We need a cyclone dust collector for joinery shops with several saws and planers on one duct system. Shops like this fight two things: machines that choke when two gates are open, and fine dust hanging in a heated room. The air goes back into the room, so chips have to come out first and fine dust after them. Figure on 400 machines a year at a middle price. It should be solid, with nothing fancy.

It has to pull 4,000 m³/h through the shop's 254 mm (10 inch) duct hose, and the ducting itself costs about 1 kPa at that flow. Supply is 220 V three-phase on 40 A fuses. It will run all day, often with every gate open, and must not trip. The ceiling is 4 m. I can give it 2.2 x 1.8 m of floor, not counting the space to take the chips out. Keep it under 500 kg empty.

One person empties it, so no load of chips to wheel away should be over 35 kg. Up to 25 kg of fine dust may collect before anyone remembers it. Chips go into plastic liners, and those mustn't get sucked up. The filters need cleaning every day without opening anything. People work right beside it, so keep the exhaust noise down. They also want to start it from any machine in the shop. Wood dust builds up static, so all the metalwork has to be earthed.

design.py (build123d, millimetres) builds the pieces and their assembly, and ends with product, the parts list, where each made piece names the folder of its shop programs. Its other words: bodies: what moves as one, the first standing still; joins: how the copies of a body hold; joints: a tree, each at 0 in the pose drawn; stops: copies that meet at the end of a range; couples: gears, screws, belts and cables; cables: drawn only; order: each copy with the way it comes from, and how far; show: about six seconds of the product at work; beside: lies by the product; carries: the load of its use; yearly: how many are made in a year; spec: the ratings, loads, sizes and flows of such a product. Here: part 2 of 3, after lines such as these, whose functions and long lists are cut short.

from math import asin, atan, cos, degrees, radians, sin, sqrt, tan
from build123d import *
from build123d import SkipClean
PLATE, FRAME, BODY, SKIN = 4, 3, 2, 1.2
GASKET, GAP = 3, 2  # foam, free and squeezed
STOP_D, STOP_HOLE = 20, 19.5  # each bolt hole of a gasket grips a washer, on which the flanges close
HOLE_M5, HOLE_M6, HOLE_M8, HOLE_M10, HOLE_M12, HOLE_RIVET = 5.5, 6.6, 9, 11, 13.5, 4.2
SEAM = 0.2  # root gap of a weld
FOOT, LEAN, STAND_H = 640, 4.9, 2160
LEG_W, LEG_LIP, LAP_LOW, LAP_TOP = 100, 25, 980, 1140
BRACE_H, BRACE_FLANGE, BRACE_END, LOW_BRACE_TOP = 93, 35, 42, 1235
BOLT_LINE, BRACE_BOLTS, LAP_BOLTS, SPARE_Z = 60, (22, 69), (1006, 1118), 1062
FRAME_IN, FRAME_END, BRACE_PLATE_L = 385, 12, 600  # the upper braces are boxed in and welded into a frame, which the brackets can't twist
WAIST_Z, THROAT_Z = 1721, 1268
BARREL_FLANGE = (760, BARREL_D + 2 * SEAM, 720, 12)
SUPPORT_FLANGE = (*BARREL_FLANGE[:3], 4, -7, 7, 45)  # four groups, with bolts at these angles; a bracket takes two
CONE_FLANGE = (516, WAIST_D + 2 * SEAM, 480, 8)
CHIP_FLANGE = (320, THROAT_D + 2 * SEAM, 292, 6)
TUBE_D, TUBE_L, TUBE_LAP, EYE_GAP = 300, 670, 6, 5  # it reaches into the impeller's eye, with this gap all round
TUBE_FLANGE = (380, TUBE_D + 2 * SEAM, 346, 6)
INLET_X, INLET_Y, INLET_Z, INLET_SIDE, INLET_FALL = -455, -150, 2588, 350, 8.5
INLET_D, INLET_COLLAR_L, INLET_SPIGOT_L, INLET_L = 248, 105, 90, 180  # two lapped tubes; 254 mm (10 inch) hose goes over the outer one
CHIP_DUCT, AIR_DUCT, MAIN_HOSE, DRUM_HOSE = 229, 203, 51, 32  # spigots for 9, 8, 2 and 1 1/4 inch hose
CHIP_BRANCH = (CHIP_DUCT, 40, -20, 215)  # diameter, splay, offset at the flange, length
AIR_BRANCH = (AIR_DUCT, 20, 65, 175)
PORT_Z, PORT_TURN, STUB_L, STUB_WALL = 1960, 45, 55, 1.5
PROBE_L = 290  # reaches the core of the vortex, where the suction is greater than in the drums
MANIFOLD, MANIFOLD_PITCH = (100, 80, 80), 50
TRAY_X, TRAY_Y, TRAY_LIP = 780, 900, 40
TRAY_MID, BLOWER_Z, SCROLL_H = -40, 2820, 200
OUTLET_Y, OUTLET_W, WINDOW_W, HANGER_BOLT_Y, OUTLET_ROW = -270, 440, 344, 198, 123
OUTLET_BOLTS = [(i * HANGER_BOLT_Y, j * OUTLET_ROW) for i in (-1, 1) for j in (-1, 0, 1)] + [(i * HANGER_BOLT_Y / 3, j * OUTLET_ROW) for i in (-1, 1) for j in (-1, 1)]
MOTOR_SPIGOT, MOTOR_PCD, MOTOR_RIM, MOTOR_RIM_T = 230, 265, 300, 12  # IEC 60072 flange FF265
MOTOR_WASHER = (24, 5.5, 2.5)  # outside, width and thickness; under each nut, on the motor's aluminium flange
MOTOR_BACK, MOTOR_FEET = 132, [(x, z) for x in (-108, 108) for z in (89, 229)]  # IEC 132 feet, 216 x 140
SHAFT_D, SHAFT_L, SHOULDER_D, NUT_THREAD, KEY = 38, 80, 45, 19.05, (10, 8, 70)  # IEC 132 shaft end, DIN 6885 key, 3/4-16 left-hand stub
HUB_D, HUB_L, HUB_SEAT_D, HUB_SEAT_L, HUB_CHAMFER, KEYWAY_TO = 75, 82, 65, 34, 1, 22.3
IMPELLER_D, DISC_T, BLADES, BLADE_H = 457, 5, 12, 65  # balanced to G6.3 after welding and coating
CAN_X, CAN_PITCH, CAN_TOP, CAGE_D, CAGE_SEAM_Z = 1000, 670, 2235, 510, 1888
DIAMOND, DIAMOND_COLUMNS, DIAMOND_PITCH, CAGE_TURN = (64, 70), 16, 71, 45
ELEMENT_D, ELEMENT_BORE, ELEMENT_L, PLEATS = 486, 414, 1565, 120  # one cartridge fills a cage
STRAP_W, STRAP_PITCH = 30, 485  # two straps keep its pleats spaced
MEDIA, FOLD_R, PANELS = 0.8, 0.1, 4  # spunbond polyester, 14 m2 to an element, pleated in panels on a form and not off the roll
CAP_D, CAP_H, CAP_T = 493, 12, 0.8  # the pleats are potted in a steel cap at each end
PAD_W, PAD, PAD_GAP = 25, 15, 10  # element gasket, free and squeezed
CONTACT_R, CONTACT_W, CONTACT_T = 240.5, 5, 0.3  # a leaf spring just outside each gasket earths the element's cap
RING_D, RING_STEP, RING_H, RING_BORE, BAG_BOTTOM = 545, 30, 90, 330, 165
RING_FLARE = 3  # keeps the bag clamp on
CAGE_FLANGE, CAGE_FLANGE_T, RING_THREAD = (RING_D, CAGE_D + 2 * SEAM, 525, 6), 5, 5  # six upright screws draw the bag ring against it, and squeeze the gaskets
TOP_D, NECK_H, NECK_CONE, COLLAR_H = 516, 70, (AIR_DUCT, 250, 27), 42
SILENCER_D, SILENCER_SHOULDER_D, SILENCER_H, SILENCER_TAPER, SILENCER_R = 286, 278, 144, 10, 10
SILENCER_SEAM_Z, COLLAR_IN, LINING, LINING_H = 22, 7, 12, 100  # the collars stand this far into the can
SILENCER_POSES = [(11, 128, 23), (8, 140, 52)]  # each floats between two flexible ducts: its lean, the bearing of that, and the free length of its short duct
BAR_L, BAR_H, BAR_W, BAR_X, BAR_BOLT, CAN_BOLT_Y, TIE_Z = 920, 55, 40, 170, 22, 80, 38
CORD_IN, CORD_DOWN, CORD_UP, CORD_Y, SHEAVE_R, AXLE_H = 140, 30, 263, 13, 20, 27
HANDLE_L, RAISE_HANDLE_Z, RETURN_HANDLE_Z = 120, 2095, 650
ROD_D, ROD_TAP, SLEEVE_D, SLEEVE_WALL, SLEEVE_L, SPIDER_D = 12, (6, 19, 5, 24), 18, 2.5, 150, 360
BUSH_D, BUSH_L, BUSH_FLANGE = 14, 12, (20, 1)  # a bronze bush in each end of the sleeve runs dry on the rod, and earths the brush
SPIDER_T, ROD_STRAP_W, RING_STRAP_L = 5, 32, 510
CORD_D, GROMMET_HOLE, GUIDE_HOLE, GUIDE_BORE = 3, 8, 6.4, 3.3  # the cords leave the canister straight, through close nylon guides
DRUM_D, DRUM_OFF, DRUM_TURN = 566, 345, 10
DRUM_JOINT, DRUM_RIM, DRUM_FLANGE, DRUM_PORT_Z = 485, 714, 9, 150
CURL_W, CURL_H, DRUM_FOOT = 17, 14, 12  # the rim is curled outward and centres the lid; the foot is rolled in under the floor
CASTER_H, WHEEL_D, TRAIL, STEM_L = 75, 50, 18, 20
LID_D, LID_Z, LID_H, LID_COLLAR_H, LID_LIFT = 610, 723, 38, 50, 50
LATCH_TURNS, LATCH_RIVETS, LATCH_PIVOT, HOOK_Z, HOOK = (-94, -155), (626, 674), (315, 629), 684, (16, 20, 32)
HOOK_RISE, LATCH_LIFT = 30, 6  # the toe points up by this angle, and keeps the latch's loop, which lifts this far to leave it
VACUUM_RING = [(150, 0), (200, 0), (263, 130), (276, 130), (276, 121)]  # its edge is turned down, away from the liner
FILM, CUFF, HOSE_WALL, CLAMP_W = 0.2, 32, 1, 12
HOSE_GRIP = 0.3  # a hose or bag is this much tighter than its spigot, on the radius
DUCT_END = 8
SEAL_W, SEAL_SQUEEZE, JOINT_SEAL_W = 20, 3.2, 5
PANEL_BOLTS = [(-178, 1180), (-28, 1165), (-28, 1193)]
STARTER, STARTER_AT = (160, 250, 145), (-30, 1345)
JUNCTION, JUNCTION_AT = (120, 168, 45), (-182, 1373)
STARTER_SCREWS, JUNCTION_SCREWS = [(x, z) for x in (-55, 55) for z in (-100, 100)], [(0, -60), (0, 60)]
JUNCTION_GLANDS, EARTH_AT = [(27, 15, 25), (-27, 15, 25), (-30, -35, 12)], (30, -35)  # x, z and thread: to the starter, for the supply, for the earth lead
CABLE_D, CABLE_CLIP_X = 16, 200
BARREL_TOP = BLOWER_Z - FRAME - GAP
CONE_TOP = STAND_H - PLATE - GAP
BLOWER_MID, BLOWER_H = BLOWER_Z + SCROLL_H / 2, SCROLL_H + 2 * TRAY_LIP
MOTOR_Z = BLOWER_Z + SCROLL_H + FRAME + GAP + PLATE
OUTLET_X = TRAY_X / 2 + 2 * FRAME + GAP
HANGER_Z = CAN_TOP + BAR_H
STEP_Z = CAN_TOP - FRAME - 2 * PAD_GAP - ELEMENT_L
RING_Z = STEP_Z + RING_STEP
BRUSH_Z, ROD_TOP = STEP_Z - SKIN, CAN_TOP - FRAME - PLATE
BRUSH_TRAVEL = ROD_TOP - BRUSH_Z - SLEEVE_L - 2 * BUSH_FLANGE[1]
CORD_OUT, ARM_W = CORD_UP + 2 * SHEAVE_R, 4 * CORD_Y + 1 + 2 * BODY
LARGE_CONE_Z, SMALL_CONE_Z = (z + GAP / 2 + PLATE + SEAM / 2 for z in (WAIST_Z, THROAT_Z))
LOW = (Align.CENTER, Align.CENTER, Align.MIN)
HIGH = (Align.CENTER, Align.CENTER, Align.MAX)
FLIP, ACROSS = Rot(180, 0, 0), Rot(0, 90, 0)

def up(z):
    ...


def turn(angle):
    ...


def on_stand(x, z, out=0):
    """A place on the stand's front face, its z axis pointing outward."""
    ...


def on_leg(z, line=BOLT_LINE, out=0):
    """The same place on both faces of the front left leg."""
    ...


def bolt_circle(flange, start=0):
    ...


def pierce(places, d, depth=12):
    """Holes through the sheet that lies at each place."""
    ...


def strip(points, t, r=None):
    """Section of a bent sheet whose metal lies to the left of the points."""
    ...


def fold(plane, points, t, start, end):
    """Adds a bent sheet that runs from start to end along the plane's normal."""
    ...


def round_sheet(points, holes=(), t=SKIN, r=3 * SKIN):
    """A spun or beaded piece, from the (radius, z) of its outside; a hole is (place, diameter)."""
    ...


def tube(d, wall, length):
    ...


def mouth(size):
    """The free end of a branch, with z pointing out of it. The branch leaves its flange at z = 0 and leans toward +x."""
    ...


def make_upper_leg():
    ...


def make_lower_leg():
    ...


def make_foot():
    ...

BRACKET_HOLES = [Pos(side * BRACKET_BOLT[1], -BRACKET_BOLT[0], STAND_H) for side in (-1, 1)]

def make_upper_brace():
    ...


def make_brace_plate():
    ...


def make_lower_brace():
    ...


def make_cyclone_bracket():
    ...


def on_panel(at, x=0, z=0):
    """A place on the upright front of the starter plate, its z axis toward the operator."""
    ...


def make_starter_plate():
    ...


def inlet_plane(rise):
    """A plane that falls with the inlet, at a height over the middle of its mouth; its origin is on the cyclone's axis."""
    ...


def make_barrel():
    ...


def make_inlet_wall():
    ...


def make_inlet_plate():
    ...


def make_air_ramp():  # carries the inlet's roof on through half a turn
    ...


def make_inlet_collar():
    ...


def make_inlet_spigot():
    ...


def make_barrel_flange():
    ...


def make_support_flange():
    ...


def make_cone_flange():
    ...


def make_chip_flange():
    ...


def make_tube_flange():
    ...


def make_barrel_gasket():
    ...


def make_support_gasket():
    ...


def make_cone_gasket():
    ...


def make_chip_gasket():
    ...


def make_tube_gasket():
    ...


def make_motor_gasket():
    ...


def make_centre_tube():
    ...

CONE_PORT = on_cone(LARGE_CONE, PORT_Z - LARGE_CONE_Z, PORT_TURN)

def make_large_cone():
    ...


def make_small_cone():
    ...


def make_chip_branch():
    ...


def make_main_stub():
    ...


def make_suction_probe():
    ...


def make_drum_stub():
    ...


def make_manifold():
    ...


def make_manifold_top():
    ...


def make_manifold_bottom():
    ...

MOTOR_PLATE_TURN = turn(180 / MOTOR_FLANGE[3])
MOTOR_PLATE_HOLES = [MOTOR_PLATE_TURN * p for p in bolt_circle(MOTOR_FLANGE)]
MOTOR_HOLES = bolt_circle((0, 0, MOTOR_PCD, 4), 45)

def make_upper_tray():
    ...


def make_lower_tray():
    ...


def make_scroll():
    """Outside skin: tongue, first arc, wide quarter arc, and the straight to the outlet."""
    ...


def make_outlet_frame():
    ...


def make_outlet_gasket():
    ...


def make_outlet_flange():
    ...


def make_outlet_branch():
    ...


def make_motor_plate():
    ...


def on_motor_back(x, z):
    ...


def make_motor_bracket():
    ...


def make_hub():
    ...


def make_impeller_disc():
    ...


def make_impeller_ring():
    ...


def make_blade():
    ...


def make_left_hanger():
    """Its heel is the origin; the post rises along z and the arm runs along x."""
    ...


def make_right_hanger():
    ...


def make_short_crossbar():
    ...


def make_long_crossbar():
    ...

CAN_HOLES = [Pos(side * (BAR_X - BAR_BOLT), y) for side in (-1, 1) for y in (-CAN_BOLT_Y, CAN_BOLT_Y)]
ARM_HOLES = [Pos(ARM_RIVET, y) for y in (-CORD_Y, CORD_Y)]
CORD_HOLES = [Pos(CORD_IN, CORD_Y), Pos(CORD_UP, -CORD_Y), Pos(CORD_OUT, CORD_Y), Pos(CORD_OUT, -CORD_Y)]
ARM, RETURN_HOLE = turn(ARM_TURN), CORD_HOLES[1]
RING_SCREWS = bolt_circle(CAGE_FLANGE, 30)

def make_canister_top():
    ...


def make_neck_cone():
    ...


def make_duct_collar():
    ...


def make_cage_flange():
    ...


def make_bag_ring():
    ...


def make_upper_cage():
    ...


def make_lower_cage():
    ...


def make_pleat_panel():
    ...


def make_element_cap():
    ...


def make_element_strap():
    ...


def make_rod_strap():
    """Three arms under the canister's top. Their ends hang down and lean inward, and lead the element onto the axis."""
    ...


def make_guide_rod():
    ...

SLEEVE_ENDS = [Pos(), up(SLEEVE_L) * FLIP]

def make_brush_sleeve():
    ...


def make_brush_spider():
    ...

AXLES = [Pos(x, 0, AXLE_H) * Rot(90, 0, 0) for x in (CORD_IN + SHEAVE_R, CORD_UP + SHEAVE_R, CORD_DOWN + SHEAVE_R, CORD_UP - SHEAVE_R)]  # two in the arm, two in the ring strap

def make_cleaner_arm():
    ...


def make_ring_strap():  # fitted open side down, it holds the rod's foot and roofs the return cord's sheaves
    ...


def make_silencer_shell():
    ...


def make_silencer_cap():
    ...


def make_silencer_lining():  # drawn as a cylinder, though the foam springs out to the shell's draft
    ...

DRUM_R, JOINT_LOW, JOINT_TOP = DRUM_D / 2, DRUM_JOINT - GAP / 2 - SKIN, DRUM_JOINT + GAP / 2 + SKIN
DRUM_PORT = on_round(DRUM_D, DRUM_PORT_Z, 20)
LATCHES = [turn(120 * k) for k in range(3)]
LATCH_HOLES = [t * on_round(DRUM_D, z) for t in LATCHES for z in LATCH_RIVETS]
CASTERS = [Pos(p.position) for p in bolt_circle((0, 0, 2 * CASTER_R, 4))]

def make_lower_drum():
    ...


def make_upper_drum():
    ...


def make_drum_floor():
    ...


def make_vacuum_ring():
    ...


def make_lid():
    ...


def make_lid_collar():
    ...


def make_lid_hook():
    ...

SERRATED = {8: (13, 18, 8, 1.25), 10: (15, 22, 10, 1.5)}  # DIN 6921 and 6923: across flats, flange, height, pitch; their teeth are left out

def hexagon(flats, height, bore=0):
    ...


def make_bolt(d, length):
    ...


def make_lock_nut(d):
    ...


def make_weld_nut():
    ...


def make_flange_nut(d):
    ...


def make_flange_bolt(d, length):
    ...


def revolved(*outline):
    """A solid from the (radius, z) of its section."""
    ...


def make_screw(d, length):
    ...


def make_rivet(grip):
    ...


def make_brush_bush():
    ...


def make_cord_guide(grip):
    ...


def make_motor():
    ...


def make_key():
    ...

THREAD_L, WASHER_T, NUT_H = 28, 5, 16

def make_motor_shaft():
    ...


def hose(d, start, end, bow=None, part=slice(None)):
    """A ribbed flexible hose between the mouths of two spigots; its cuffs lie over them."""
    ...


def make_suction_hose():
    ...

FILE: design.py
def make_band(d, width, t=0.6):  # drawn closed, without its overlap
    """A clamping band with its screw or toggle."""
    with BuildPart() as piece:
        with Locations(up(-width / 2)):
            add(tube(d + 2 * t, t, width))
        with Locations((d / 2 + t / 2, 0)):
            Box(4 + d / 40, 6 + d / 10, width - 4, align=(Align.MIN, Align.CENTER, Align.CENTER))
    return piece.part


def make_element_gasket():
    return tube((ELEMENT_D + ELEMENT_BORE) / 2 + PAD_W, PAD_W, PAD)

def make_cap_contact():  # drawn squeezed; it stands 3 mm higher when free
    top = PAD_GAP - CONTACT_T
    with BuildPart() as piece:
        with BuildSketch(Plane.YZ):
            add(strip([(-18, 0), (-8, 0), (10, top), (16, top)], CONTACT_T, 1))
        extrude(amount=CONTACT_W / 2, both=True)
    return piece.part


def mirrored(*side):
    """A solid from the upper half of its section."""
    return revolved(*side, *[(r, -z) for r, z in reversed(side)])


def make_bristle_ring():  # the bristles are drawn as one skirt, bent back by the pleats
    r, z, tip = SPIDER_D / 2, SPIDER_T / 2, ELEMENT_BORE / 2 + 0.4
    return mirrored((r, z), (r - 6, z), (r - 6, z + 0.8), (r + 1.5, z + 0.8), (r + 1.5, 0.75), (tip, 0.75))


def make_grommet():
    r, z = GROMMET_HOLE / 2, BODY / 2
    return mirrored((CORD_D / 2 + 1, z + 2.5), (r - 0.5, z + 2.5), (r + 1.5, z + 0.5), (r + 1.5, z), (r, z))


def make_sheave():
    return mirrored((3.05, CORD_Y), (8, CORD_Y), (8, 6), (SHEAVE_R + 3, 6), (SHEAVE_R + 3, 4), (SHEAVE_R - CORD_D / 2, 1))


def make_handle():
    return revolved((0, 0), (7, 0), (10, -8), (12, 8 - HANDLE_L), (9, -HANDLE_L), (0, -HANDLE_L))


def make_bag():
    r, rim = RING_D / 2 + FILM, RING_Z - RING_H
    return round_sheet([(0, BAG_BOTTOM), (r + 6, BAG_BOTTOM), (r + 14, 380), (r + 2 * RING_FLARE, rim - 5), (r, rim + 9), (r, rim + 52)], t=FILM + HOSE_GRIP, r=12)


def make_liner():
    floor, (r, z), edge = CASTER_H + BODY, VACUUM_RING[2], DRUM_R + CURL_W + 1
    outside = [(0, floor), (VACUUM_RING[0][0] - 4, floor), (r - 4, floor + z), (DRUM_R - 8, DRUM_RIM), (edge, DRUM_RIM)]
    return revolved(*outside, (edge, DRUM_RIM + FILM), *[(x - FILM, z + FILM) for x, z in outside[3:0:-1]], (0, floor + FILM))


def make_rim_seal():
    return tube(DRUM_D + 2 * CURL_W, SEAL_W, LID_Z - SKIN - DRUM_RIM + SEAL_SQUEEZE)


def make_joint_seal():
    return tube(DRUM_D + 2 * DRUM_FLANGE, JOINT_SEAL_W, GASKET)


def make_drum_band():  # its slit and the taper of its groove are left out
    r, z = DRUM_D / 2 + DRUM_FLANGE, GAP / 2 + SKIN
    with BuildPart() as piece:
        add(mirrored((r + 0.1, z), (r - 5, z), (r - 5, z + 0.7), (r + 0.1, z + 0.7), (r + 0.1, 5), (r + 0.8, 5)))
        with Locations((r + 8, -20), (r + 8, 20)):  # lugs and bolt
            Box(17, 3, 14)
        with Locations(Pos(r + 9, 0) * Rot(90, 0, 0)):
            Cylinder(4, 76)
    return piece.part


def make_latch_base():
    x, z = LATCH_PIVOT
    with BuildPart() as piece:
        with Locations((DRUM_D / 2, 0, z + 21)):
            Box(2 * BODY, 50, 64)
        with Locations(*[((DRUM_D / 2 + x) / 2 + 2, y, z) for y in (-19, 19)]):
            Box(x - DRUM_D / 2 + 6, 3, 22)
        with BuildSketch(Plane.XZ), Locations((x, z + LATCH_LIFT / 2)):
            SlotCenterToCenter(LATCH_LIFT, 4.2, rotation=90)
        extrude(amount=25, both=True, mode=Mode.SUBTRACT)
        Cylinder(DRUM_D / 2, DRUM_RIM, align=LOW, mode=Mode.SUBTRACT)
        pierce(LATCH_HOLES[:2], HOLE_RIVET, 4)
    return piece.part


def make_latch_lever():
    x, z = LATCH_PIVOT
    bar = Vector(LID_D / 2 + 2 * BODY, 0, HOOK_Z + 2 * BODY * tan(radians(45 + HOOK_RISE / 2)) - 0.5)
    with BuildPart() as piece:
        with BuildSketch(Plane.XZ):  # the lever
            Polygon((x - 14, z - 6), (x + 4, z - 6), (x + 4, z + 44), (x - 6, z + 44), align=None)
        extrude(amount=17, both=True)
        with Locations(Pos(bar) * Rot(90, 0, 0)):  # its loop
            Cylinder(1.5, 30)
        with Locations((bar.X, -14, bar.Z + 2.5), (bar.X, 14, bar.Z + 2.5)):
            Box(5, 4, 26, align=HIGH)
        with Locations(Pos(x, 0, z) * Rot(90, 0, 0)):
            Cylinder(2, 41)
    return piece.part


WHEEL_AXLE = Pos(0, TRAIL, WHEEL_D / 2) * Rot(0, 90, 0)


def make_caster_stem():
    return revolved((0, -8), (19, -8), (19, -5), (11, -5), (11, 0), (5, 0), (5, STEM_L), (0, STEM_L))


def make_caster_fork():
    with BuildPart() as piece:
        add(revolved((0, CASTER_H - 16), (22, CASTER_H - 16), (20, CASTER_H - 8), (0, CASTER_H - 8)))
        with BuildSketch(Plane.YZ.offset(11), Plane.YZ.offset(-13)):
            Polygon((-16, CASTER_H - 15), (TRAIL - 7, WHEEL_D / 2 - 7), (TRAIL + 8, WHEEL_D / 2 - 7), (16, CASTER_H - 15), align=None)
        extrude(amount=2)
        with Locations(WHEEL_AXLE):
            Cylinder(3, 30)
    return piece.part


def make_caster_wheel():
    with BuildPart() as piece:
        Cylinder(WHEEL_D / 2, 21)
        fillet(piece.edges().filter_by(GeomType.CIRCLE), 4)
        Hole(3.1)
    return piece.part


def casing(size, screws, rim):
    with BuildPart() as piece:
        with BuildSketch():
            RectangleRounded(*size[:2], 14)
        extrude(amount=size[2])
        fillet(piece.edges().group_by(Axis.Z)[-1], rim)
        pierce([Pos(p) for p in screws], 5, 12)
    return piece.part


GLANDS = [Pos(x, STARTER[1] / 2, 45) * Rot(-90, 0, 0) for x in (-28, 28)]
SWITCH_AT, GLAND_H, GLAND_L = (-45, -88), 40, 35
ELBOW = up(GLAND_H - 16) * Rot(-90, 0, 0)


def make_starter():
    with BuildPart() as piece:
        add(casing(STARTER, STARTER_SCREWS, 5))
        with BuildSketch(Plane.XY.offset(70)):  # seam of the cover
            RectangleRounded(STARTER[0] + 2, STARTER[1] + 2, 15)
            RectangleRounded(STARTER[0] - 4, STARTER[1] - 4, 12, mode=Mode.SUBTRACT)
        extrude(amount=2, mode=Mode.SUBTRACT)
        with Locations(*[(side * STARTER[0] / 2, 0, 55) for side in (-1, 1)]):  # its catches
            Box(8, 56, 14)
        with Locations(*GLANDS):
            Cylinder(16, GLAND_H, align=LOW)
            with Locations(up(14)):
                add(hexagon(38, 18))
            with Locations(ELBOW):
                Cylinder(14, GLAND_L, align=LOW)
        with Locations((*SWITCH_AT, STARTER[2])):  # power switch
            Box(36, 44, 8)
            Box(24, 32, 12, rotation=(10, 0, 0))
    return piece.part


def make_keypad():
    with BuildPart() as piece:
        with BuildSketch():
            RectangleRounded(STARTER[0] - 12, STARTER[1] - 12, 8)
            with Locations(SWITCH_AT):
                Rectangle(37, 45, mode=Mode.SUBTRACT)
        extrude(amount=1)
        with BuildSketch():
            with Locations((48, -26), (48, -50)):  # start and stop
                RegularPolygon(11, 4)
            with Locations((40, 0), *[(x, y) for x in (-14, 6, 26) for y in (-26, -50)]):  # lamps
                Circle(3)
        extrude(amount=3)
    return piece.part


def make_junction_box():
    with BuildPart() as piece:
        add(casing(JUNCTION, JUNCTION_SCREWS, 6))
        with Locations(*[Pos(0, side * (JUNCTION[1] / 2 - 11), JUNCTION[2]) for side in (-1, 1)]):  # lid screws
            add(make_screw(5, 4))
        for x, z, d in JUNCTION_GLANDS:
            with Locations(Pos(x, z) * FLIP):
                add(hexagon(1.2 * d, GLAND_L))
    return piece.part


def make_earth_lug():
    with BuildPart() as piece:
        add(tube(12, 2.8, 1))
        with Locations((10, 0)):
            Box(12, 5, 1, align=LOW)
        with Locations(Pos(19, 0, 3) * ACROSS):
            Cylinder(2.8, 10)
    return piece.part


def make_cable_clip():
    with BuildPart() as piece:
        fold(Plane.YZ, [(-FRAME, -15), (-FRAME, 1), (0, 1), (0, -15)], 0.6, -7, 7)
        with Locations((0, CABLE_D / 2 + 1, -15)):
            add(tube(CABLE_D + 1.2, 0.6, 14))
    return piece.part


def make_remote():
    with BuildPart() as piece:
        with BuildSketch():
            RectangleRounded(55, 85, 16)
        extrude(amount=18)
        fillet(piece.edges().group_by(Axis.Z)[-1], 5)
        with BuildSketch(Plane.XY.offset(18)):
            with Locations((-12, 16), (12, 16)):
                SlotOverall(16, 10)
            with Locations((0, -4)):
                SlotOverall(34, 10)
        extrude(amount=2)
    return piece.part


# Places
QUARTERS = [turn(90 * k) for k in range(4)]
FOOT_AT = Pos(LEG_W / 2 - FOOT, LEG_W / 2 - FOOT)

PORT = up(LARGE_CONE_Z) * CONE_PORT * up(-2 * BODY)
MANIFOLD_BOLT = turn(180) * on_leg(SPARE_Z, out=-FRAME)[1]
MANIFOLD_AT = MANIFOLD_BOLT * up(2 * FRAME + MANIFOLD[1] / 2) * Rot(-90, 0, 0)
MAIN_STUBS = [PORT, MANIFOLD_AT * up(MANIFOLD[2] / 2)]
CHIP_ROOT = up(THROAT_Z - GAP / 2 - PLATE) * FLIP
CHIP_TURNS = [turn(DRUM_TURN - 90), turn(DRUM_TURN + 90)]
DRUMS = [Pos((t * Pos(DRUM_OFF, 0)).position) for t in CHIP_TURNS]
DRUM_TOPS = [p * turn(a) for p, a in zip(DRUMS, LATCH_TURNS)]
DRUM_STUBS = [p * DRUM_PORT * up(-2 * SKIN) for p in DRUMS] + [MANIFOLD_AT * Pos(side * MANIFOLD_PITCH / 2, 0, -MANIFOLD[2] / 2) * FLIP for side in (-1, 1)]
CHIP_MOUTHS = [CHIP_ROOT * mouth(CHIP_BRANCH), Pos(DRUM_OFF, 0, LID_Z + LID_COLLAR_H)]
OUTLET = Plane.YZ.location * Pos(OUTLET_Y, BLOWER_MID, TRAY_X / 2)
AIR_ROOTS = [OUTLET * up(2 * FRAME + GAP) * turn(a) for a in (180, 0)]

CANS = [Pos(CAN_X, OUTLET_Y + side * CAN_PITCH / 2) for side in (-1, 1)]
ELEMENTS = [can * up(STEP_Z + PAD_GAP) for can in CANS]
NECK = up(CAN_TOP + NECK_H)
COLLAR_OUT = COLLAR_H - COLLAR_IN
SILENCERS = [can * NECK * up(free / 2) * turn(bearing) * Rot(0, lean, 0) * turn(-bearing) * up(free / 2 + COLLAR_OUT) for can, (lean, bearing, free) in zip(CANS, SILENCER_POSES)]
COLLAR_MOUTHS = [(can * NECK, p * FLIP * up(COLLAR_OUT), p * up(SILENCER_H + COLLAR_OUT)) for can, p in zip(CANS, SILENCERS)]
AIR_MOUTHS = [m for root, collars in zip(AIR_ROOTS, COLLAR_MOUTHS) for m in (root * mouth(AIR_BRANCH), *reversed(collars))]
ARMS = [can * ARM * up(CAN_TOP) for can in CANS]
STRAPS = [can * ARM * up(BRUSH_Z) * FLIP for can in CANS]
PINS = [[channel * axle for channel, axle in zip((arm, arm, strap, strap), AXLES)] for arm, strap in zip(ARMS, STRAPS)]
BARS = [Pos(CAN_X - BAR_X, OUTLET_Y, CAN_TOP), Pos(CAN_X + BAR_X, OUTLET_Y, CAN_TOP) * turn(180)]
HUB_Z = MOTOR_Z - HUB_L
DISC_Z = HUB_Z + HUB_L - HUB_SEAT_L
EYE_Z, TUBE_FLANGE_Z = DISC_Z - BLADE_H - FRAME, BARREL_TOP - PLATE
SLEEVE_Z = BRUSH_Z + BUSH_FLANGE[1]
SPIDER_Z = SLEEVE_Z + SLEEVE_L / 2
ON_CLAMP = up(CLAMP_W / 2 + 6 - CUFF)
RIVETS = [top * h * up(BODY) for top in DRUM_TOPS for h in LATCH_HOLES]
SHEAVES = [pins[i] * up(side * CORD_Y) for pins in PINS for i, side in ((0, -1), (1, -1), (1, 1), (2, -1), (3, -1))]
EARTH = on_panel(JUNCTION_AT, *EARTH_AT) * FLIP
CABLE_CLIPS = [Pos(CABLE_CLIP_X, TRAY_MID + TRAY_Y / 2, BLOWER_MID) * Rot(0, angle, 0) * up(BLOWER_H / 2) for angle in (0, 180)]
PANEL_SCREWS = [on_panel(at, *p) * up(-FRAME) * FLIP for at, holes in ((STARTER_AT, STARTER_SCREWS), (JUNCTION_AT, JUNCTION_SCREWS)) for p in holes]


def gripping(grip, places):
    return [(p, grip) for p in places]


PAIR = 2 * PLATE + GAP
BOLTS = {  # by size and joint: where the head bears, and the thickness that the bolt grips
    "M10": {"laps": gripping(2 * FRAME, [q * p for q in QUARTERS for z in LAP_BOLTS for p in on_leg(z, out=FRAME)]),
            "braces": gripping(2 * FRAME, [q * p for q in QUARTERS for top in (STAND_H, LOW_BRACE_TOP) for drop in BRACE_BOLTS for p in on_leg(top - drop)]),
            "crossbars": gripping(PLATE + FRAME, [bar * Pos(BAR_BOLT, side * HANGER_BOLT_Y, BAR_H + PLATE) for bar in BARS for side in (-1, 1)]),
            "starter plate": gripping(2 * FRAME, [on_stand(x, z) for x, z in PANEL_BOLTS]),
            "motor": gripping(PLATE + 12, [up(MOTOR_Z) * on_motor_back(*p) * FLIP * up(PLATE) for p in MOTOR_FEET])},
    "M8": {"barrel": [(up(STAND_H + (extra := PLATE if k % 3 < 2 else 0)) * p, PAIR + extra) for k, p in enumerate(bolt_circle(SUPPORT_FLANGE))],
           "cones": gripping(PAIR, [up(WAIST_Z + PAIR / 2) * p for p in bolt_circle(CONE_FLANGE)]),
           "chip outlet": gripping(PAIR, [up(THROAT_Z + PAIR / 2) * p for p in bolt_circle(CHIP_FLANGE, DRUM_TURN)]),
           "outlet": [(OUTLET * Pos(y, z, 2 * FRAME + GAP + (extra := PLATE if abs(y) == HANGER_BOLT_Y else 0)), 2 * FRAME + GAP + extra + (FRAME if z else 0)) for y, z in OUTLET_BOLTS],
           "short crossbar": gripping(PLATE + FRAME, [Pos(OUTLET_X + PLATE, OUTLET_Y + side * HANGER_BOLT_Y, HANGER_Z + TIE_Z) * ACROSS for side in (-1, 1)])},
    "M8 short": {"centre tube": gripping(PLATE + GAP + FRAME, [up(TUBE_FLANGE_Z) * p * FLIP for p in bolt_circle(TUBE_FLANGE)]),  # into weld nuts
                 "brackets": gripping(PLATE + FRAME, [q * p * up(PLATE) for q in QUARTERS for p in BRACKET_HOLES]),
                 "blower": gripping(PLATE + GAP + FRAME, [up(TUBE_FLANGE_Z) * p * FLIP for p in bolt_circle(BARREL_FLANGE)]),
                 "motor plate": gripping(PLATE + GAP + FRAME, [up(MOTOR_Z) * p for p in MOTOR_PLATE_HOLES]),
                 **{f"canister {k}": gripping(2 * FRAME, [can * up(CAN_TOP + FRAME) * p for p in CAN_HOLES]) for k, can in enumerate(CANS, 1)},
                 "manifold": gripping(2 * FRAME + BODY, [MANIFOLD_BOLT * FLIP])},
    "M12": {"motor": gripping(PLATE + MOTOR_RIM_T + MOTOR_WASHER[2], [up(MOTOR_Z - PLATE) * p * FLIP for p in MOTOR_HOLES])},
    "M6": {f"{name} {k}": gripping(ARM_W, [p * up(ARM_W / 2) for p in pair]) for k, pins in enumerate(PINS, 1) for name, pair in (("arm", pins[:2]), ("strap", pins[2:]))}}
STOPS = {"barrel": [up(CONE_TOP) * p for p in bolt_circle(SUPPORT_FLANGE)],
         "blower": [up(BARREL_TOP) * p for p in bolt_circle(BARREL_FLANGE)],
         "centre tube": [up(BARREL_TOP + GAP) * p * FLIP for p in bolt_circle(TUBE_FLANGE)],
         "motor plate": [up(MOTOR_Z - PLATE - GAP) * p for p in MOTOR_PLATE_HOLES],
         "cones": [up(WAIST_Z + GAP / 2) * p * FLIP for p in bolt_circle(CONE_FLANGE)],
         "chip outlet": [up(THROAT_Z + GAP / 2) * p * FLIP for p in bolt_circle(CHIP_FLANGE, DRUM_TURN)],
         "outlet": [OUTLET * Pos(y, z, FRAME) for y, z in OUTLET_BOLTS]}
SEATS = [  # every copy of a fastener: its name, its joint, and its place, with z pointing to where it comes from
    *[seat for size, joints in BOLTS.items() for joint, bolts in joints.items() for p, grip in bolts for seat in (
        (f"Bolt {size}" + " long" * (size in ("M8", "M10") and grip > PAIR + FRAME), joint, p),
        ("Weld nut" if size == "M8 short" else f"Nut {size}", joint, p * up(-grip) * FLIP))],
    *[("Motor washer", "motor", up(MOTOR_Z + MOTOR_RIM_T) * p) for p in MOTOR_HOLES],
    *[("Stop washer", joint, p) for joint, places in STOPS.items() for p in places]]


def seats(name):
    return [place for piece, joint, place in SEATS if piece == name]


def make_long_duct(k):
    return hose(AIR_DUCT, *AIR_MOUTHS[4 * k:4 * k + 2], bow=(0.95, 0.95))


def make_short_duct(k):
    return hose(AIR_DUCT, *COLLAR_MOUTHS[k][:2])


def copies(piece, places):
    return [place * piece for place in places]


if __name__ == "__main__":
    assembly = Compound(children=[
        *copies(make_lower_leg(), QUARTERS),  # Lower leg
        *copies(make_foot(), [q * FOOT_AT for q in QUARTERS]),  # Foot
        *copies(make_upper_leg(), QUARTERS),  # Upper leg
        *copies(make_lower_brace(), QUARTERS),  # Lower brace
        *copies(make_upper_brace(), QUARTERS),  # Upper brace
        *copies(make_brace_plate(), [q * Pos(0, -FRAME_IN, STAND_H - BRACE_H / 2) * Rot(90, 0, 0) for q in QUARTERS]),  # Brace plate
        *copies(make_cyclone_bracket(), [up(STAND_H) * q for q in QUARTERS]),  # Cyclone bracket
        Pos() * make_barrel(),  # Barrel-1
        up(BARREL_TOP - PLATE) * make_barrel_flange(),  # Barrel flange-1
        up(BARREL_TOP + (GAP - GASKET) / 2) * make_barrel_gasket(),  # Barrel gasket-1
        *copies(make_support_flange(), [up(STAND_H - PLATE), up(CONE_TOP - PLATE)]),  # Support flange
        up(CONE_TOP + (GAP - GASKET) / 2) * make_support_gasket(),  # Support gasket-1
        Pos() * make_inlet_wall(),  # Inlet wall-1
        *copies(make_inlet_plate(), [inlet_plane(INLET_SIDE / 2).location, inlet_plane(-INLET_SIDE / 2 - BODY / cos(radians(INLET_FALL))).location]),  # Inlet plate
        Pos(INLET_X, INLET_Y, INLET_Z) * Rot(0, -90, 0) * make_inlet_collar(),  # Inlet collar-1
        Pos(INLET_X - INLET_L, INLET_Y, INLET_Z) * ACROSS * make_inlet_spigot(),  # Inlet spigot-1
        inlet_plane(INLET_SIDE / 2).location * make_air_ramp(),  # Air ramp-1
        up(EYE_Z + TUBE_LAP - TUBE_L) * make_centre_tube(),  # Centre tube-1
        up(TUBE_FLANGE_Z) * make_tube_flange(),  # Tube flange-1
        up(BARREL_TOP + (GAP - GASKET) / 2) * make_tube_gasket(),  # Tube gasket-1
        up(LARGE_CONE_Z) * make_large_cone(),  # Large cone-1
        up(SMALL_CONE_Z) * make_small_cone(),  # Small cone-1
        *copies(make_cone_flange(), [up(WAIST_Z + GAP / 2), up(WAIST_Z - PAIR / 2)]),  # Cone flange
        up(WAIST_Z - GASKET / 2) * make_cone_gasket(),  # Cone gasket-1
        *copies(make_chip_flange(), [up(z) * turn(DRUM_TURN) for z in (THROAT_Z + GAP / 2, THROAT_Z - PAIR / 2)]),  # Chip flange
        up(THROAT_Z - GASKET / 2) * turn(DRUM_TURN) * make_chip_gasket(),  # Chip gasket-1
        *copies(make_chip_branch(), [t * CHIP_ROOT for t in CHIP_TURNS]),  # Chip branch
        up(BLOWER_Z) * FLIP * make_lower_tray(),  # Lower tray-1
        up(BLOWER_Z) * make_scroll(),  # Scroll-1
        up(BLOWER_Z + SCROLL_H) * make_upper_tray(),  # Upper tray-1
        OUTLET * make_outlet_frame(),  # Outlet frame-1
        OUTLET * up(FRAME + (GAP - GASKET) / 2) * make_outlet_gasket(),  # Outlet gasket-1
        OUTLET * up(FRAME + GAP) * make_outlet_flange(),  # Outlet flange-1
        *copies(make_outlet_branch(), AIR_ROOTS),  # Outlet branch
        up(MOTOR_Z - PLATE - (GAP + GASKET) / 2) * MOTOR_PLATE_TURN * make_motor_gasket(),  # Motor gasket-1
        up(MOTOR_Z - PLATE) * make_motor_plate(),  # Motor plate-1
        up(MOTOR_Z) * make_motor_bracket(),  # Motor bracket-1
        up(MOTOR_Z) * make_motor(),  # Motor-1
        up(MOTOR_Z) * make_motor_shaft(),  # Motor shaft-1
        up(MOTOR_Z) * make_key(),  # Key-1
        up(HUB_Z) * make_hub(),  # Hub-1
        up(DISC_Z) * make_impeller_disc(),  # Impeller disc-1
        *copies(make_blade(), [up(DISC_Z - BLADE_H) * turn(k * 360 / BLADES) for k in range(BLADES)]),  # Blade
        up(EYE_Z) * make_impeller_ring(),  # Impeller ring-1
        up(HUB_Z - WASHER_T) * tube(50, 15, WASHER_T),  # Impeller washer-1
        up(HUB_Z - WASHER_T - NUT_H) * hexagon(28.6, NUT_H, NUT_THREAD),  # Impeller nut-1
        Pos(OUTLET_X, OUTLET_Y - OUTLET_W / 2, HANGER_Z) * make_left_hanger(),  # Left hanger-1
        Pos(OUTLET_X, OUTLET_Y + OUTLET_W / 2, HANGER_Z) * make_right_hanger(),  # Right hanger-1
        Pos(OUTLET_X, OUTLET_Y, HANGER_Z + TIE_Z - BAR_H / 2) * turn(180) * make_short_crossbar(),  # Short crossbar-1
        *copies(make_long_crossbar(), BARS),  # Long crossbar
        *copies(make_canister_top(), [can * up(CAN_TOP - FRAME) for can in CANS]),  # Canister top
        *copies(make_neck_cone(), [can * NECK * up(-COLLAR_H - SEAM / 2) * FLIP for can in CANS]),  # Neck cone
        *copies(make_duct_collar(), [m * FLIP for collars in COLLAR_MOUTHS for m in collars]),  # Duct collar
        *copies(make_upper_cage(), [can * turn(CAGE_TURN) for can in CANS]),  # Upper cage
        *copies(make_lower_cage(), [can * turn(CAGE_TURN) for can in CANS]),  # Lower cage
        *copies(make_cage_flange(), [can * ARM * up(STEP_Z) for can in CANS]),  # Cage flange
        *copies(make_bag_ring(), [can * ARM * up(RING_Z) * FLIP for can in CANS]),  # Bag ring
        *copies(make_screw(RING_THREAD, 16), [can * ARM * up(STEP_Z - SKIN) * p * FLIP for can in CANS for p in RING_SCREWS]),  # Ring screw
        *copies(make_pleat_panel(), [p * up(CAP_T) * turn((k + 0.5) * 360 / PANELS) for p in ELEMENTS for k in range(PANELS)]),  # Pleat panel
        *copies(make_element_cap(), [p * end for p in ELEMENTS for end in (Pos(), up(ELEMENT_L) * FLIP)]),  # Element cap
        *copies(make_element_strap(), [p * up((ELEMENT_L + k * STRAP_PITCH - STRAP_W) / 2) for p in ELEMENTS for k in (-1, 1)]),  # Element strap
        *copies(make_element_gasket(), [can * up(z) for can in CANS for z in (CAN_TOP - FRAME - PAD, STEP_Z)]),  # Element gasket
        *copies(make_cap_contact(), [can * p * Pos(CONTACT_R, 0) for can in CANS for p in (up(CAN_TOP - FRAME) * FLIP, up(STEP_Z))]),  # Cap contact
        *copies(make_rod_strap(), [arm * up(-FRAME) for arm in ARMS]),  # Rod strap
        *copies(make_ring_strap(), STRAPS),  # Ring strap
        *copies(make_guide_rod(), [can * up(ROD_TOP) for can in CANS]),  # Guide rod
        *copies(make_bolt(ROD_TAP[0], 20), [can * up(ROD_TOP + PLATE) for can in CANS]),  # Rod screw
        *copies(make_brush_sleeve(), [can * up(SLEEVE_Z) for can in CANS]),  # Brush sleeve
        *copies(make_brush_bush(), [can * up(SLEEVE_Z) * end for can in CANS for end in SLEEVE_ENDS]),  # Brush bush
        *copies(make_brush_spider(), [can * ARM * up(SPIDER_Z - SPIDER_T / 2) for can in CANS]),  # Brush spider
        *copies(make_bristle_ring(), [can * up(SPIDER_Z) for can in CANS]),  # Bristle ring

        *copies(make_cord_guide(FRAME), [arm * CORD_HOLES[0] for arm in ARMS]),  # Top cord guide
        *copies(make_cord_guide(SKIN), [can * ARM * up(STEP_Z - SKIN) * RETURN_HOLE * FLIP for can in CANS]),  # Ring cord guide
        *copies(make_cleaner_arm(), ARMS),  # Cleaner arm
        *copies(make_rivet(BODY + FRAME), [arm * h * up(BODY) for arm in ARMS for h in ARM_HOLES]),  # Arm rivet
        *copies(make_grommet(), [arm * h * up(BODY / 2) for arm in ARMS for h in CORD_HOLES[1:]]),  # Grommet
        *copies(make_sheave(), SHEAVES),  # Sheave
        *copies(tube(10, 1.9, 2 * CORD_Y), [pins[i] for pins in PINS for i in (0, 2, 3)]),  # Spacer
        *copies(make_handle(), [can * ARM * Pos(CORD_OUT, CORD_Y, RAISE_HANDLE_Z) for can in CANS]),  # Raising handle
        *copies(make_handle(), [can * ARM * Pos(CORD_OUT, -CORD_Y, RETURN_HANDLE_Z) for can in CANS]),  # Return handle
        *copies(make_bag(), CANS),  # Dust bag

        *copies(make_band(RING_D + 2 * FILM, 25), [can * up(RING_Z - RING_H + 25) * turn(CAGE_TURN) for can in CANS]),  # Bag clamp
        *copies(make_silencer_shell(), [p * up(SILENCER_H) * FLIP for p in SILENCERS]),  # Silencer shell
        *copies(make_silencer_cap(), SILENCERS),  # Silencer cap
        *copies(make_silencer_lining(), [p * up((SILENCER_H - LINING_H) / 2) for p in SILENCERS]),  # Silencer lining
        Pos() * make_long_duct(0),  # Front duct-1
        Pos() * make_long_duct(1),  # Rear duct-1
        Pos() * make_short_duct(0),  # Front short duct-1
        Pos() * make_short_duct(1),  # Rear short duct-1
        *copies(make_band(AIR_DUCT + 2 * HOSE_WALL, CLAMP_W), [m * ON_CLAMP * turn(a) for m, a in zip(AIR_MOUTHS, (-90, 0, 0, 0, 90, 0, 0, 0))]),  # Air duct clamp
        *copies(hose(CHIP_DUCT, *CHIP_MOUTHS, part=slice(1 - DUCT_END)), CHIP_TURNS),  # Drum duct
        *copies(hose(CHIP_DUCT, *CHIP_MOUTHS, part=slice(-DUCT_END, None)), CHIP_TURNS),  # Drum duct end
        *copies(make_band(CHIP_DUCT + 2 * HOSE_WALL, CLAMP_W), [t * m * ON_CLAMP for t in CHIP_TURNS for m in CHIP_MOUTHS]),  # Drum duct clamp
        *copies(make_lower_drum(), DRUMS),  # Lower drum
        *copies(make_upper_drum(), DRUM_TOPS),  # Upper drum
        *copies(make_joint_seal(), [p * up(DRUM_JOINT - GAP / 2) for p in DRUMS]),  # Joint seal
        *copies(make_drum_band(), [p * up(DRUM_JOINT) * turn(a) for p, a in zip(DRUMS, (-148, 120))]),  # Drum band
        *copies(make_vacuum_ring(), [p * up(CASTER_H + BODY) for p in DRUMS]),  # Vacuum ring
        *copies(make_rim_seal(), [p * up(DRUM_RIM - SEAL_SQUEEZE) for p in DRUMS]),  # Rim seal
        *copies(make_liner(), DRUMS),  # Liner
        *copies(make_drum_floor(), [p * up(CASTER_H) for p in DRUMS]),  # Drum floor
        *copies(make_caster_stem(), [p * c * up(CASTER_H) for p in DRUMS for c in CASTERS]),  # Caster stem
        *copies(make_caster_fork(), [p * c for p in DRUMS for c in CASTERS]),  # Caster fork
        *copies(make_caster_wheel(), [p * c * WHEEL_AXLE for p in DRUMS for c in CASTERS]),  # Caster wheel
        *copies(make_lock_nut(10), [p * c * up(CASTER_H + BODY) for p in DRUMS for c in CASTERS]),  # Caster nut
        *copies(make_latch_base(), [p * t for p in DRUM_TOPS for t in LATCHES]),  # Latch base
        *copies(make_latch_lever(), [p * t for p in DRUM_TOPS for t in LATCHES]),  # Latch lever
        *copies(make_lid(), [p * up(LID_Z) * FLIP for p in DRUM_TOPS]),  # Lid
        *copies(make_lid_collar(), [p * up(LID_Z) for p in DRUMS]),  # Lid collar
        *copies(make_lid_hook(), [p * t * Pos(LID_D / 2, 0, HOOK_Z) for p in DRUM_TOPS for t in LATCHES]),  # Lid hook
        *copies(make_rivet(BODY + SKIN), RIVETS),  # Rivet
        MANIFOLD_AT * make_manifold(),  # Manifold-1
        MANIFOLD_AT * up(MANIFOLD[2] / 2) * make_manifold_top(),  # Manifold top-1
        MANIFOLD_AT * up(-MANIFOLD[2] / 2 - BODY) * make_manifold_bottom(),  # Manifold bottom-1
        MAIN_STUBS[0] * up(STUB_L - PROBE_L) * make_suction_probe(),  # Suction probe-1
        MAIN_STUBS[1] * make_main_stub(),  # Main stub-1
        *copies(make_drum_stub(), DRUM_STUBS),  # Drum stub
        Pos() * make_suction_hose(),  # Suction hose-1
        *copies(make_band(MAIN_HOSE + 2 * HOSE_WALL, CLAMP_W), [p * up(STUB_L) * ON_CLAMP for p in MAIN_STUBS]),  # Hose clamp
        *copies(tube(DRUM_HOSE + 2 * HOSE_WALL, HOSE_WALL + HOSE_GRIP, CUFF), [p * up(STUB_L - CUFF) for p in DRUM_STUBS]),  # Liner hose end
        *copies(make_band(DRUM_HOSE + 2 * HOSE_WALL, CLAMP_W), [p * up(STUB_L) * ON_CLAMP for p in DRUM_STUBS]),  # Liner hose clamp
        Pos() * make_starter_plate(),  # Starter plate-1
        on_panel(STARTER_AT) * make_starter(),  # Starter-1
        on_panel(STARTER_AT) * up(STARTER[2]) * make_keypad(),  # Keypad-1
        on_panel(JUNCTION_AT) * make_junction_box(),  # Junction box-1
        *copies(make_screw(5, 12), PANEL_SCREWS),  # Panel screw
        Pos(1150, -1000) * turn(30) * make_remote(),  # Remote-1
        EARTH * revolved((0, 0), (3, 0), (3, 16), (0, 16)),  # Earth stud-1
        EARTH * up(FRAME) * make_earth_lug(),  # Earth lug-1
        EARTH * up(FRAME + 1) * make_lock_nut(6),  # Earth nut-1
        *copies(make_cable_clip(), CABLE_CLIPS),  # Cable clip
        *copies(make_flange_bolt(10, 20), seats("Bolt M10")),  # Bolt M10
        *copies(make_flange_bolt(10, 30), seats("Bolt M10 long")),  # Bolt M10 long
        *copies(make_flange_nut(10), seats("Nut M10")),  # Nut M10
        *copies(make_flange_bolt(8, 25), seats("Bolt M8")),  # Bolt M8
        *copies(make_flange_bolt(8, 30), seats("Bolt M8 long")),  # Bolt M8 long
        *copies(make_flange_nut(8), seats("Nut M8")),  # Nut M8
        *copies(make_flange_bolt(8, 20), seats("Bolt M8 short")),  # Bolt M8 short
        *copies(make_weld_nut(), seats("Weld nut")),  # Weld nut
        *copies(tube(STOP_D, (STOP_D - 10.5) / 2, GAP), seats("Stop washer")),  # Stop washer
        *copies(make_bolt(12, 35), seats("Bolt M12")),  # Bolt M12
        *copies(tube(*MOTOR_WASHER), seats("Motor washer")),  # Motor washer
        *copies(make_lock_nut(12), seats("Nut M12")),  # Nut M12
        *copies(make_bolt(6, 70), seats("Bolt M6")),  # Bolt M6
        *copies(make_lock_nut(6), seats("Nut M6")),  # Nut M6
    ])


def ids(name, *numbers):
    return [f"{name}-{n}" for n in numbers]


def span(name, last, first=1):
    return ids(name, *range(first, last + 1))


def made(material, finish, *names, **more):
    return {name: {"folder": name.lower().replace(" ", "_"), "material": material, "finish": finish, **more} for name in names}


def bought(name, material, finish, **more):
    return {"bought": name, "material": material, "finish": finish, **more}


def thread(male, d, pitch, start, end):
    return {"male": male, "d": d, "pitch": pitch, "from": start, "to": end}


def serrated(d, length=0):
    """A flange bolt, or with no length its nut. The teeth lock it and bite through the coat, so that each joint passes the earth on."""
    height, pitch = SERRATED[d][2:]
    name = f"serrated flange bolt DIN 6921 M{d}x{length}" if length else f"serrated flange nut DIN 6923 M{d}"
    return bought(name, "steel", ZINC, threads=[thread(length > 0, d, pitch, [0, 0, 0], [0, 0, -length or height])])


def at(place):
    return [round(v, 3) for v in place.position]


def way(place, sign=1):
    return [round(sign * v, 6) for v in Plane(place).z_dir]


def put(names, direction=(0, 0, 1), travel=60, **more):
    return {"put": [names] if isinstance(names, str) else names, "from": direction, "travel": travel, **more}


def wrap(*names):
    """Hoses, bands and films are flexed or opened into place."""
    return [{"put": [name], "in_place": "opened"} for name in names]


def group(name, first, *steps):
    return {"group": name, "steps": [{"put": [first]}, *steps]}


def along(name, places, numbers, travel, onward=None):
    """Steps that bring in copies along their own z axes. For one that lies in a channel, onward gives the further moves from its position."""
    def step(n, place):
        moves = [Plane(place).z_dir * travel, *onward(place.position)] if onward else []
        return {"put": [f"{name}-{n}"], "path": [at(Pos(move)) for move in moves if move.length > 1]} if onward else put(f"{name}-{n}", way(place), travel)

    return [step(n, places[n - 1]) for n in numbers]


def inward(by, rise=0):
    """Toward the middle of the stand, then up or down."""
    return lambda p: [Vector(p.X, p.Y).normalized() * -by, Vector(0, 0, rise)]


def past_lips(p):
    """Up out of the blower's upper tray, or down out of its lower one."""
    return [Vector(0, 0, p.Z - BLOWER_MID)]


def numbers(name, joint):
    return [n for n, owner in enumerate((owner for piece, owner, place in SEATS if piece == name), 1) if owner == joint]


def fit(kind, joint, travel, onward=None):
    """Steps for all fasteners of a joint whose names begin with kind."""
    names = dict.fromkeys(piece for piece, owner, place in SEATS if piece.startswith(kind))
    return [step for name in names for step in along(name, seats(name), numbers(name, joint), travel, onward)]


def bolt(joint, travel=26, nut_travel=16, onward=None):
    return fit("Bolt", joint, travel) + fit("Nut", joint, nut_travel, onward)


def weld_nuts(*joints):
    return ids("Weld nut", *[n for joint in joints for n in numbers("Weld nut", joint)])


def seal(name, joint):
    """A gasket and the washers in its holes."""
    direction = way(STOPS[joint][0])
    return [put(name, direction), put(ids("Stop washer", *numbers("Stop washer", joint)), direction)]


def join(kind, first, *others):
    return [[other, first, kind] for other in others]


S235, S355, DC01, DARK, LIGHT, ZINC = "mild steel S235", "structural steel S355", "steel DC01", "#6b6e70 paint", "#d2d2cf paint", "zinc steel"
MOTOR = "fan motor IEC 132S B35, 5.6 kW 220 V three-phase 3450 rpm, service factor 1.15, flange FF265, shaft 38 x 80 ordered with a 3/4-16 left-hand stub"
# The relay is set to the motor's plate current, about 19 A
CONTROL = "magnetic starter 220 V three-phase with overload relay 6.4-32 A, power switch and radio receiver"
# Each hose has a steel wire helix. Its ends are bared and lie under the clamps, on a masked spot of the spigot, and so earth drums, lids and silencers
CLEAR_HOSE = {"material": "PVC", "finish": "#b9bbbc plastic", "flexible": True}
UP, DOWN, PX, MX, PY, MY = (0, 0, 1), (0, 0, -1), (1, 0, 0), (-1, 0, 0), (0, 1, 0), (0, -1, 0)
TWO, SIDES = (1, 2), ("Front", "Rear")
DRUM_OUT, LATCH_OPEN = 800, 90


def drum_parts(k):
    return [f"{name}-{k}" for name in ("Lower drum", "Upper drum", "Joint seal", "Drum band", "Drum floor", "Vacuum ring", "Liner", "Drum stub", "Liner hose end", "Liner hose clamp")] + [
        *span("Caster stem", 4 * k, 4 * k - 3), *span("Caster nut", 4 * k, 4 * k - 3), *span("Latch base", 3 * k, 3 * k - 2), *span("Rivet", 6 * k, 6 * k - 5)]


def latches(k):
    return range(3 * k - 2, 3 * k + 1)


def wheels(k):
    return range(4 * k - 3, 4 * k + 1)


def sheaves(k):
    return range(5 * k - 4, 5 * k + 1)


def panels(k):
    return span("Pleat panel", PANELS * k, PANELS * (k - 1) + 1)


def unlatched(k):
    return {f"latch {n}.turn": LATCH_OPEN for n in latches(k)}


def drum_joints(k):
    pivots = [DRUM_TOPS[k - 1] * t * Pos(LATCH_PIVOT[0], 0, LATCH_PIVOT[1]) * Rot(-90, 0, 0) for t in LATCHES]
    return [
        # The lid hangs on its duct and the drum rolls any way on its casters: neither has a guide
        {"name": f"lid {k}", "type": "slide", "on": "frame", "moves": f"lid {k}", "at": at(DRUMS[k - 1] * up(LID_Z)), "axis": UP, "range": [0, LID_LIFT], "after": unlatched(k), "holds_by": "hand"},
        {"name": f"drum {k}", "type": "slide", "on": "frame", "moves": f"drum {k}", "at": at(DRUMS[k - 1]), "axis": (MY, PY)[k - 1], "range": [0, DRUM_OUT], "comes_out": True,
         "after": {**unlatched(k), f"lid {k}": LID_LIFT}},
        *[{"name": f"latch {n}", "type": "turn-slide", "on": f"drum {k}", "moves": f"latch {n}", "at": at(p), "axis": UP, "about": way(p), "range": {"slide": [0, LATCH_LIFT], "turn": [0, LATCH_OPEN]},
           "after": {f"latch {n}.slide": LATCH_LIFT}, "holds_by": [f"Latch base-{n}", f"Latch lever-{n}"]} for n, p in zip(latches(k), pivots)],
        *[{"name": f"swivel {n}", "type": "hinge", "on": f"drum {k}", "moves": f"fork {n}", "at": at(DRUMS[k - 1] * c * up(CASTER_H)), "axis": UP} for n, c in zip(wheels(k), CASTERS)],
        *[{"name": f"wheel {n}", "type": "hinge", "on": f"fork {n}", "moves": f"wheel {n}", "at": at(DRUMS[k - 1] * c * WHEEL_AXLE), "axis": PX} for n, c in zip(wheels(k), CASTERS)]]


def cleaner_joints(k):
    arm = ARMS[k - 1]
    return [
        {"name": f"brush {k}", "type": "slide", "on": "frame", "moves": f"brush {k}", "at": at(CANS[k - 1] * up(SPIDER_Z)), "axis": UP, "range": [0, BRUSH_TRAVEL]},
        {"name": f"raise {k}", "type": "cord", "on": "frame", "moves": f"raise {k}", "at": at(arm * Pos(CORD_OUT, CORD_Y, AXLE_H)), "axis": DOWN, "range": [0, BRUSH_TRAVEL]},
        {"name": f"return {k}", "type": "cord", "on": "frame", "moves": f"return {k}", "at": at(arm * Pos(CORD_OUT, -CORD_Y, AXLE_H)), "axis": DOWN, "range": [-BRUSH_TRAVEL, 0]},
        *[{"name": f"sheave {n}", "type": "hinge", "on": "frame", "moves": f"sheave {n}", "at": at(SHEAVES[n - 1]), "axis": way(SHEAVES[n - 1])} for n in sheaves(k)]]


def cords(k):
    """One cord lifts the brush over two sheaves; the other draws it down, close to the rod, round two in the ring strap and one in the arm."""  # the knots in spider and handles are left out
    place, axle, low = CANS[k - 1] * ARM, CAN_TOP + AXLE_H, BRUSH_Z - AXLE_H
    out = way(place * ACROSS)

    def cord(y, body, z, *points):
        points = [*points, ("frame", CORD_OUT - SHEAVE_R, axle + SHEAVE_R, out), ("frame", CORD_OUT, axle, DOWN), (body, CORD_OUT, z, DOWN)]
        return {"d": CORD_D, "finish": "white plastic", "through": [[b, at(place * Pos(x, y, z)), d] for b, x, z, d in points]}

    return [cord(CORD_Y, f"raise {k}", RAISE_HANDLE_Z, (f"brush {k}", CORD_IN, SPIDER_Z, UP), ("frame", CORD_IN, axle, UP), ("frame", CORD_IN + SHEAVE_R, axle + SHEAVE_R, out)),
            cord(-CORD_Y, f"return {k}", RETURN_HANDLE_Z, (f"brush {k}", CORD_DOWN, SPIDER_Z, DOWN), ("frame", CORD_DOWN, low, DOWN), ("frame", CORD_DOWN + SHEAVE_R, low - SHEAVE_R, out),
                 ("frame", CORD_UP - SHEAVE_R, low - SHEAVE_R, out), ("frame", CORD_UP, low, UP), ("frame", CORD_UP, axle, UP))]


def liner_hose(k, *loop):
    """A limp 32 mm hose that trails from the manifold to a drum."""
    start, end = DRUM_STUBS[k + 1] * up(STUB_L), DRUM_STUBS[k - 1] * up(STUB_L)
    return {"d": DRUM_HOSE + 5, "finish": "#b9bbbc plastic", "through": [["frame", at(start), way(start)], *[["frame", p, d] for p, d in loop], [f"drum {k}", at(end), way(end, -1)]]}


def cable(d, finish, *points):
    return {"d": d, "finish": finish, "through": [["frame", p, direction] for p, direction in points]}


def starter_gland(k):
    return at(on_panel(STARTER_AT) * GLANDS[k] * ELBOW * up(GLAND_L))


def junction_gland(k):
    return at(on_panel(JUNCTION_AT, *JUNCTION_GLANDS[k][:2]) * up(-GLAND_L))
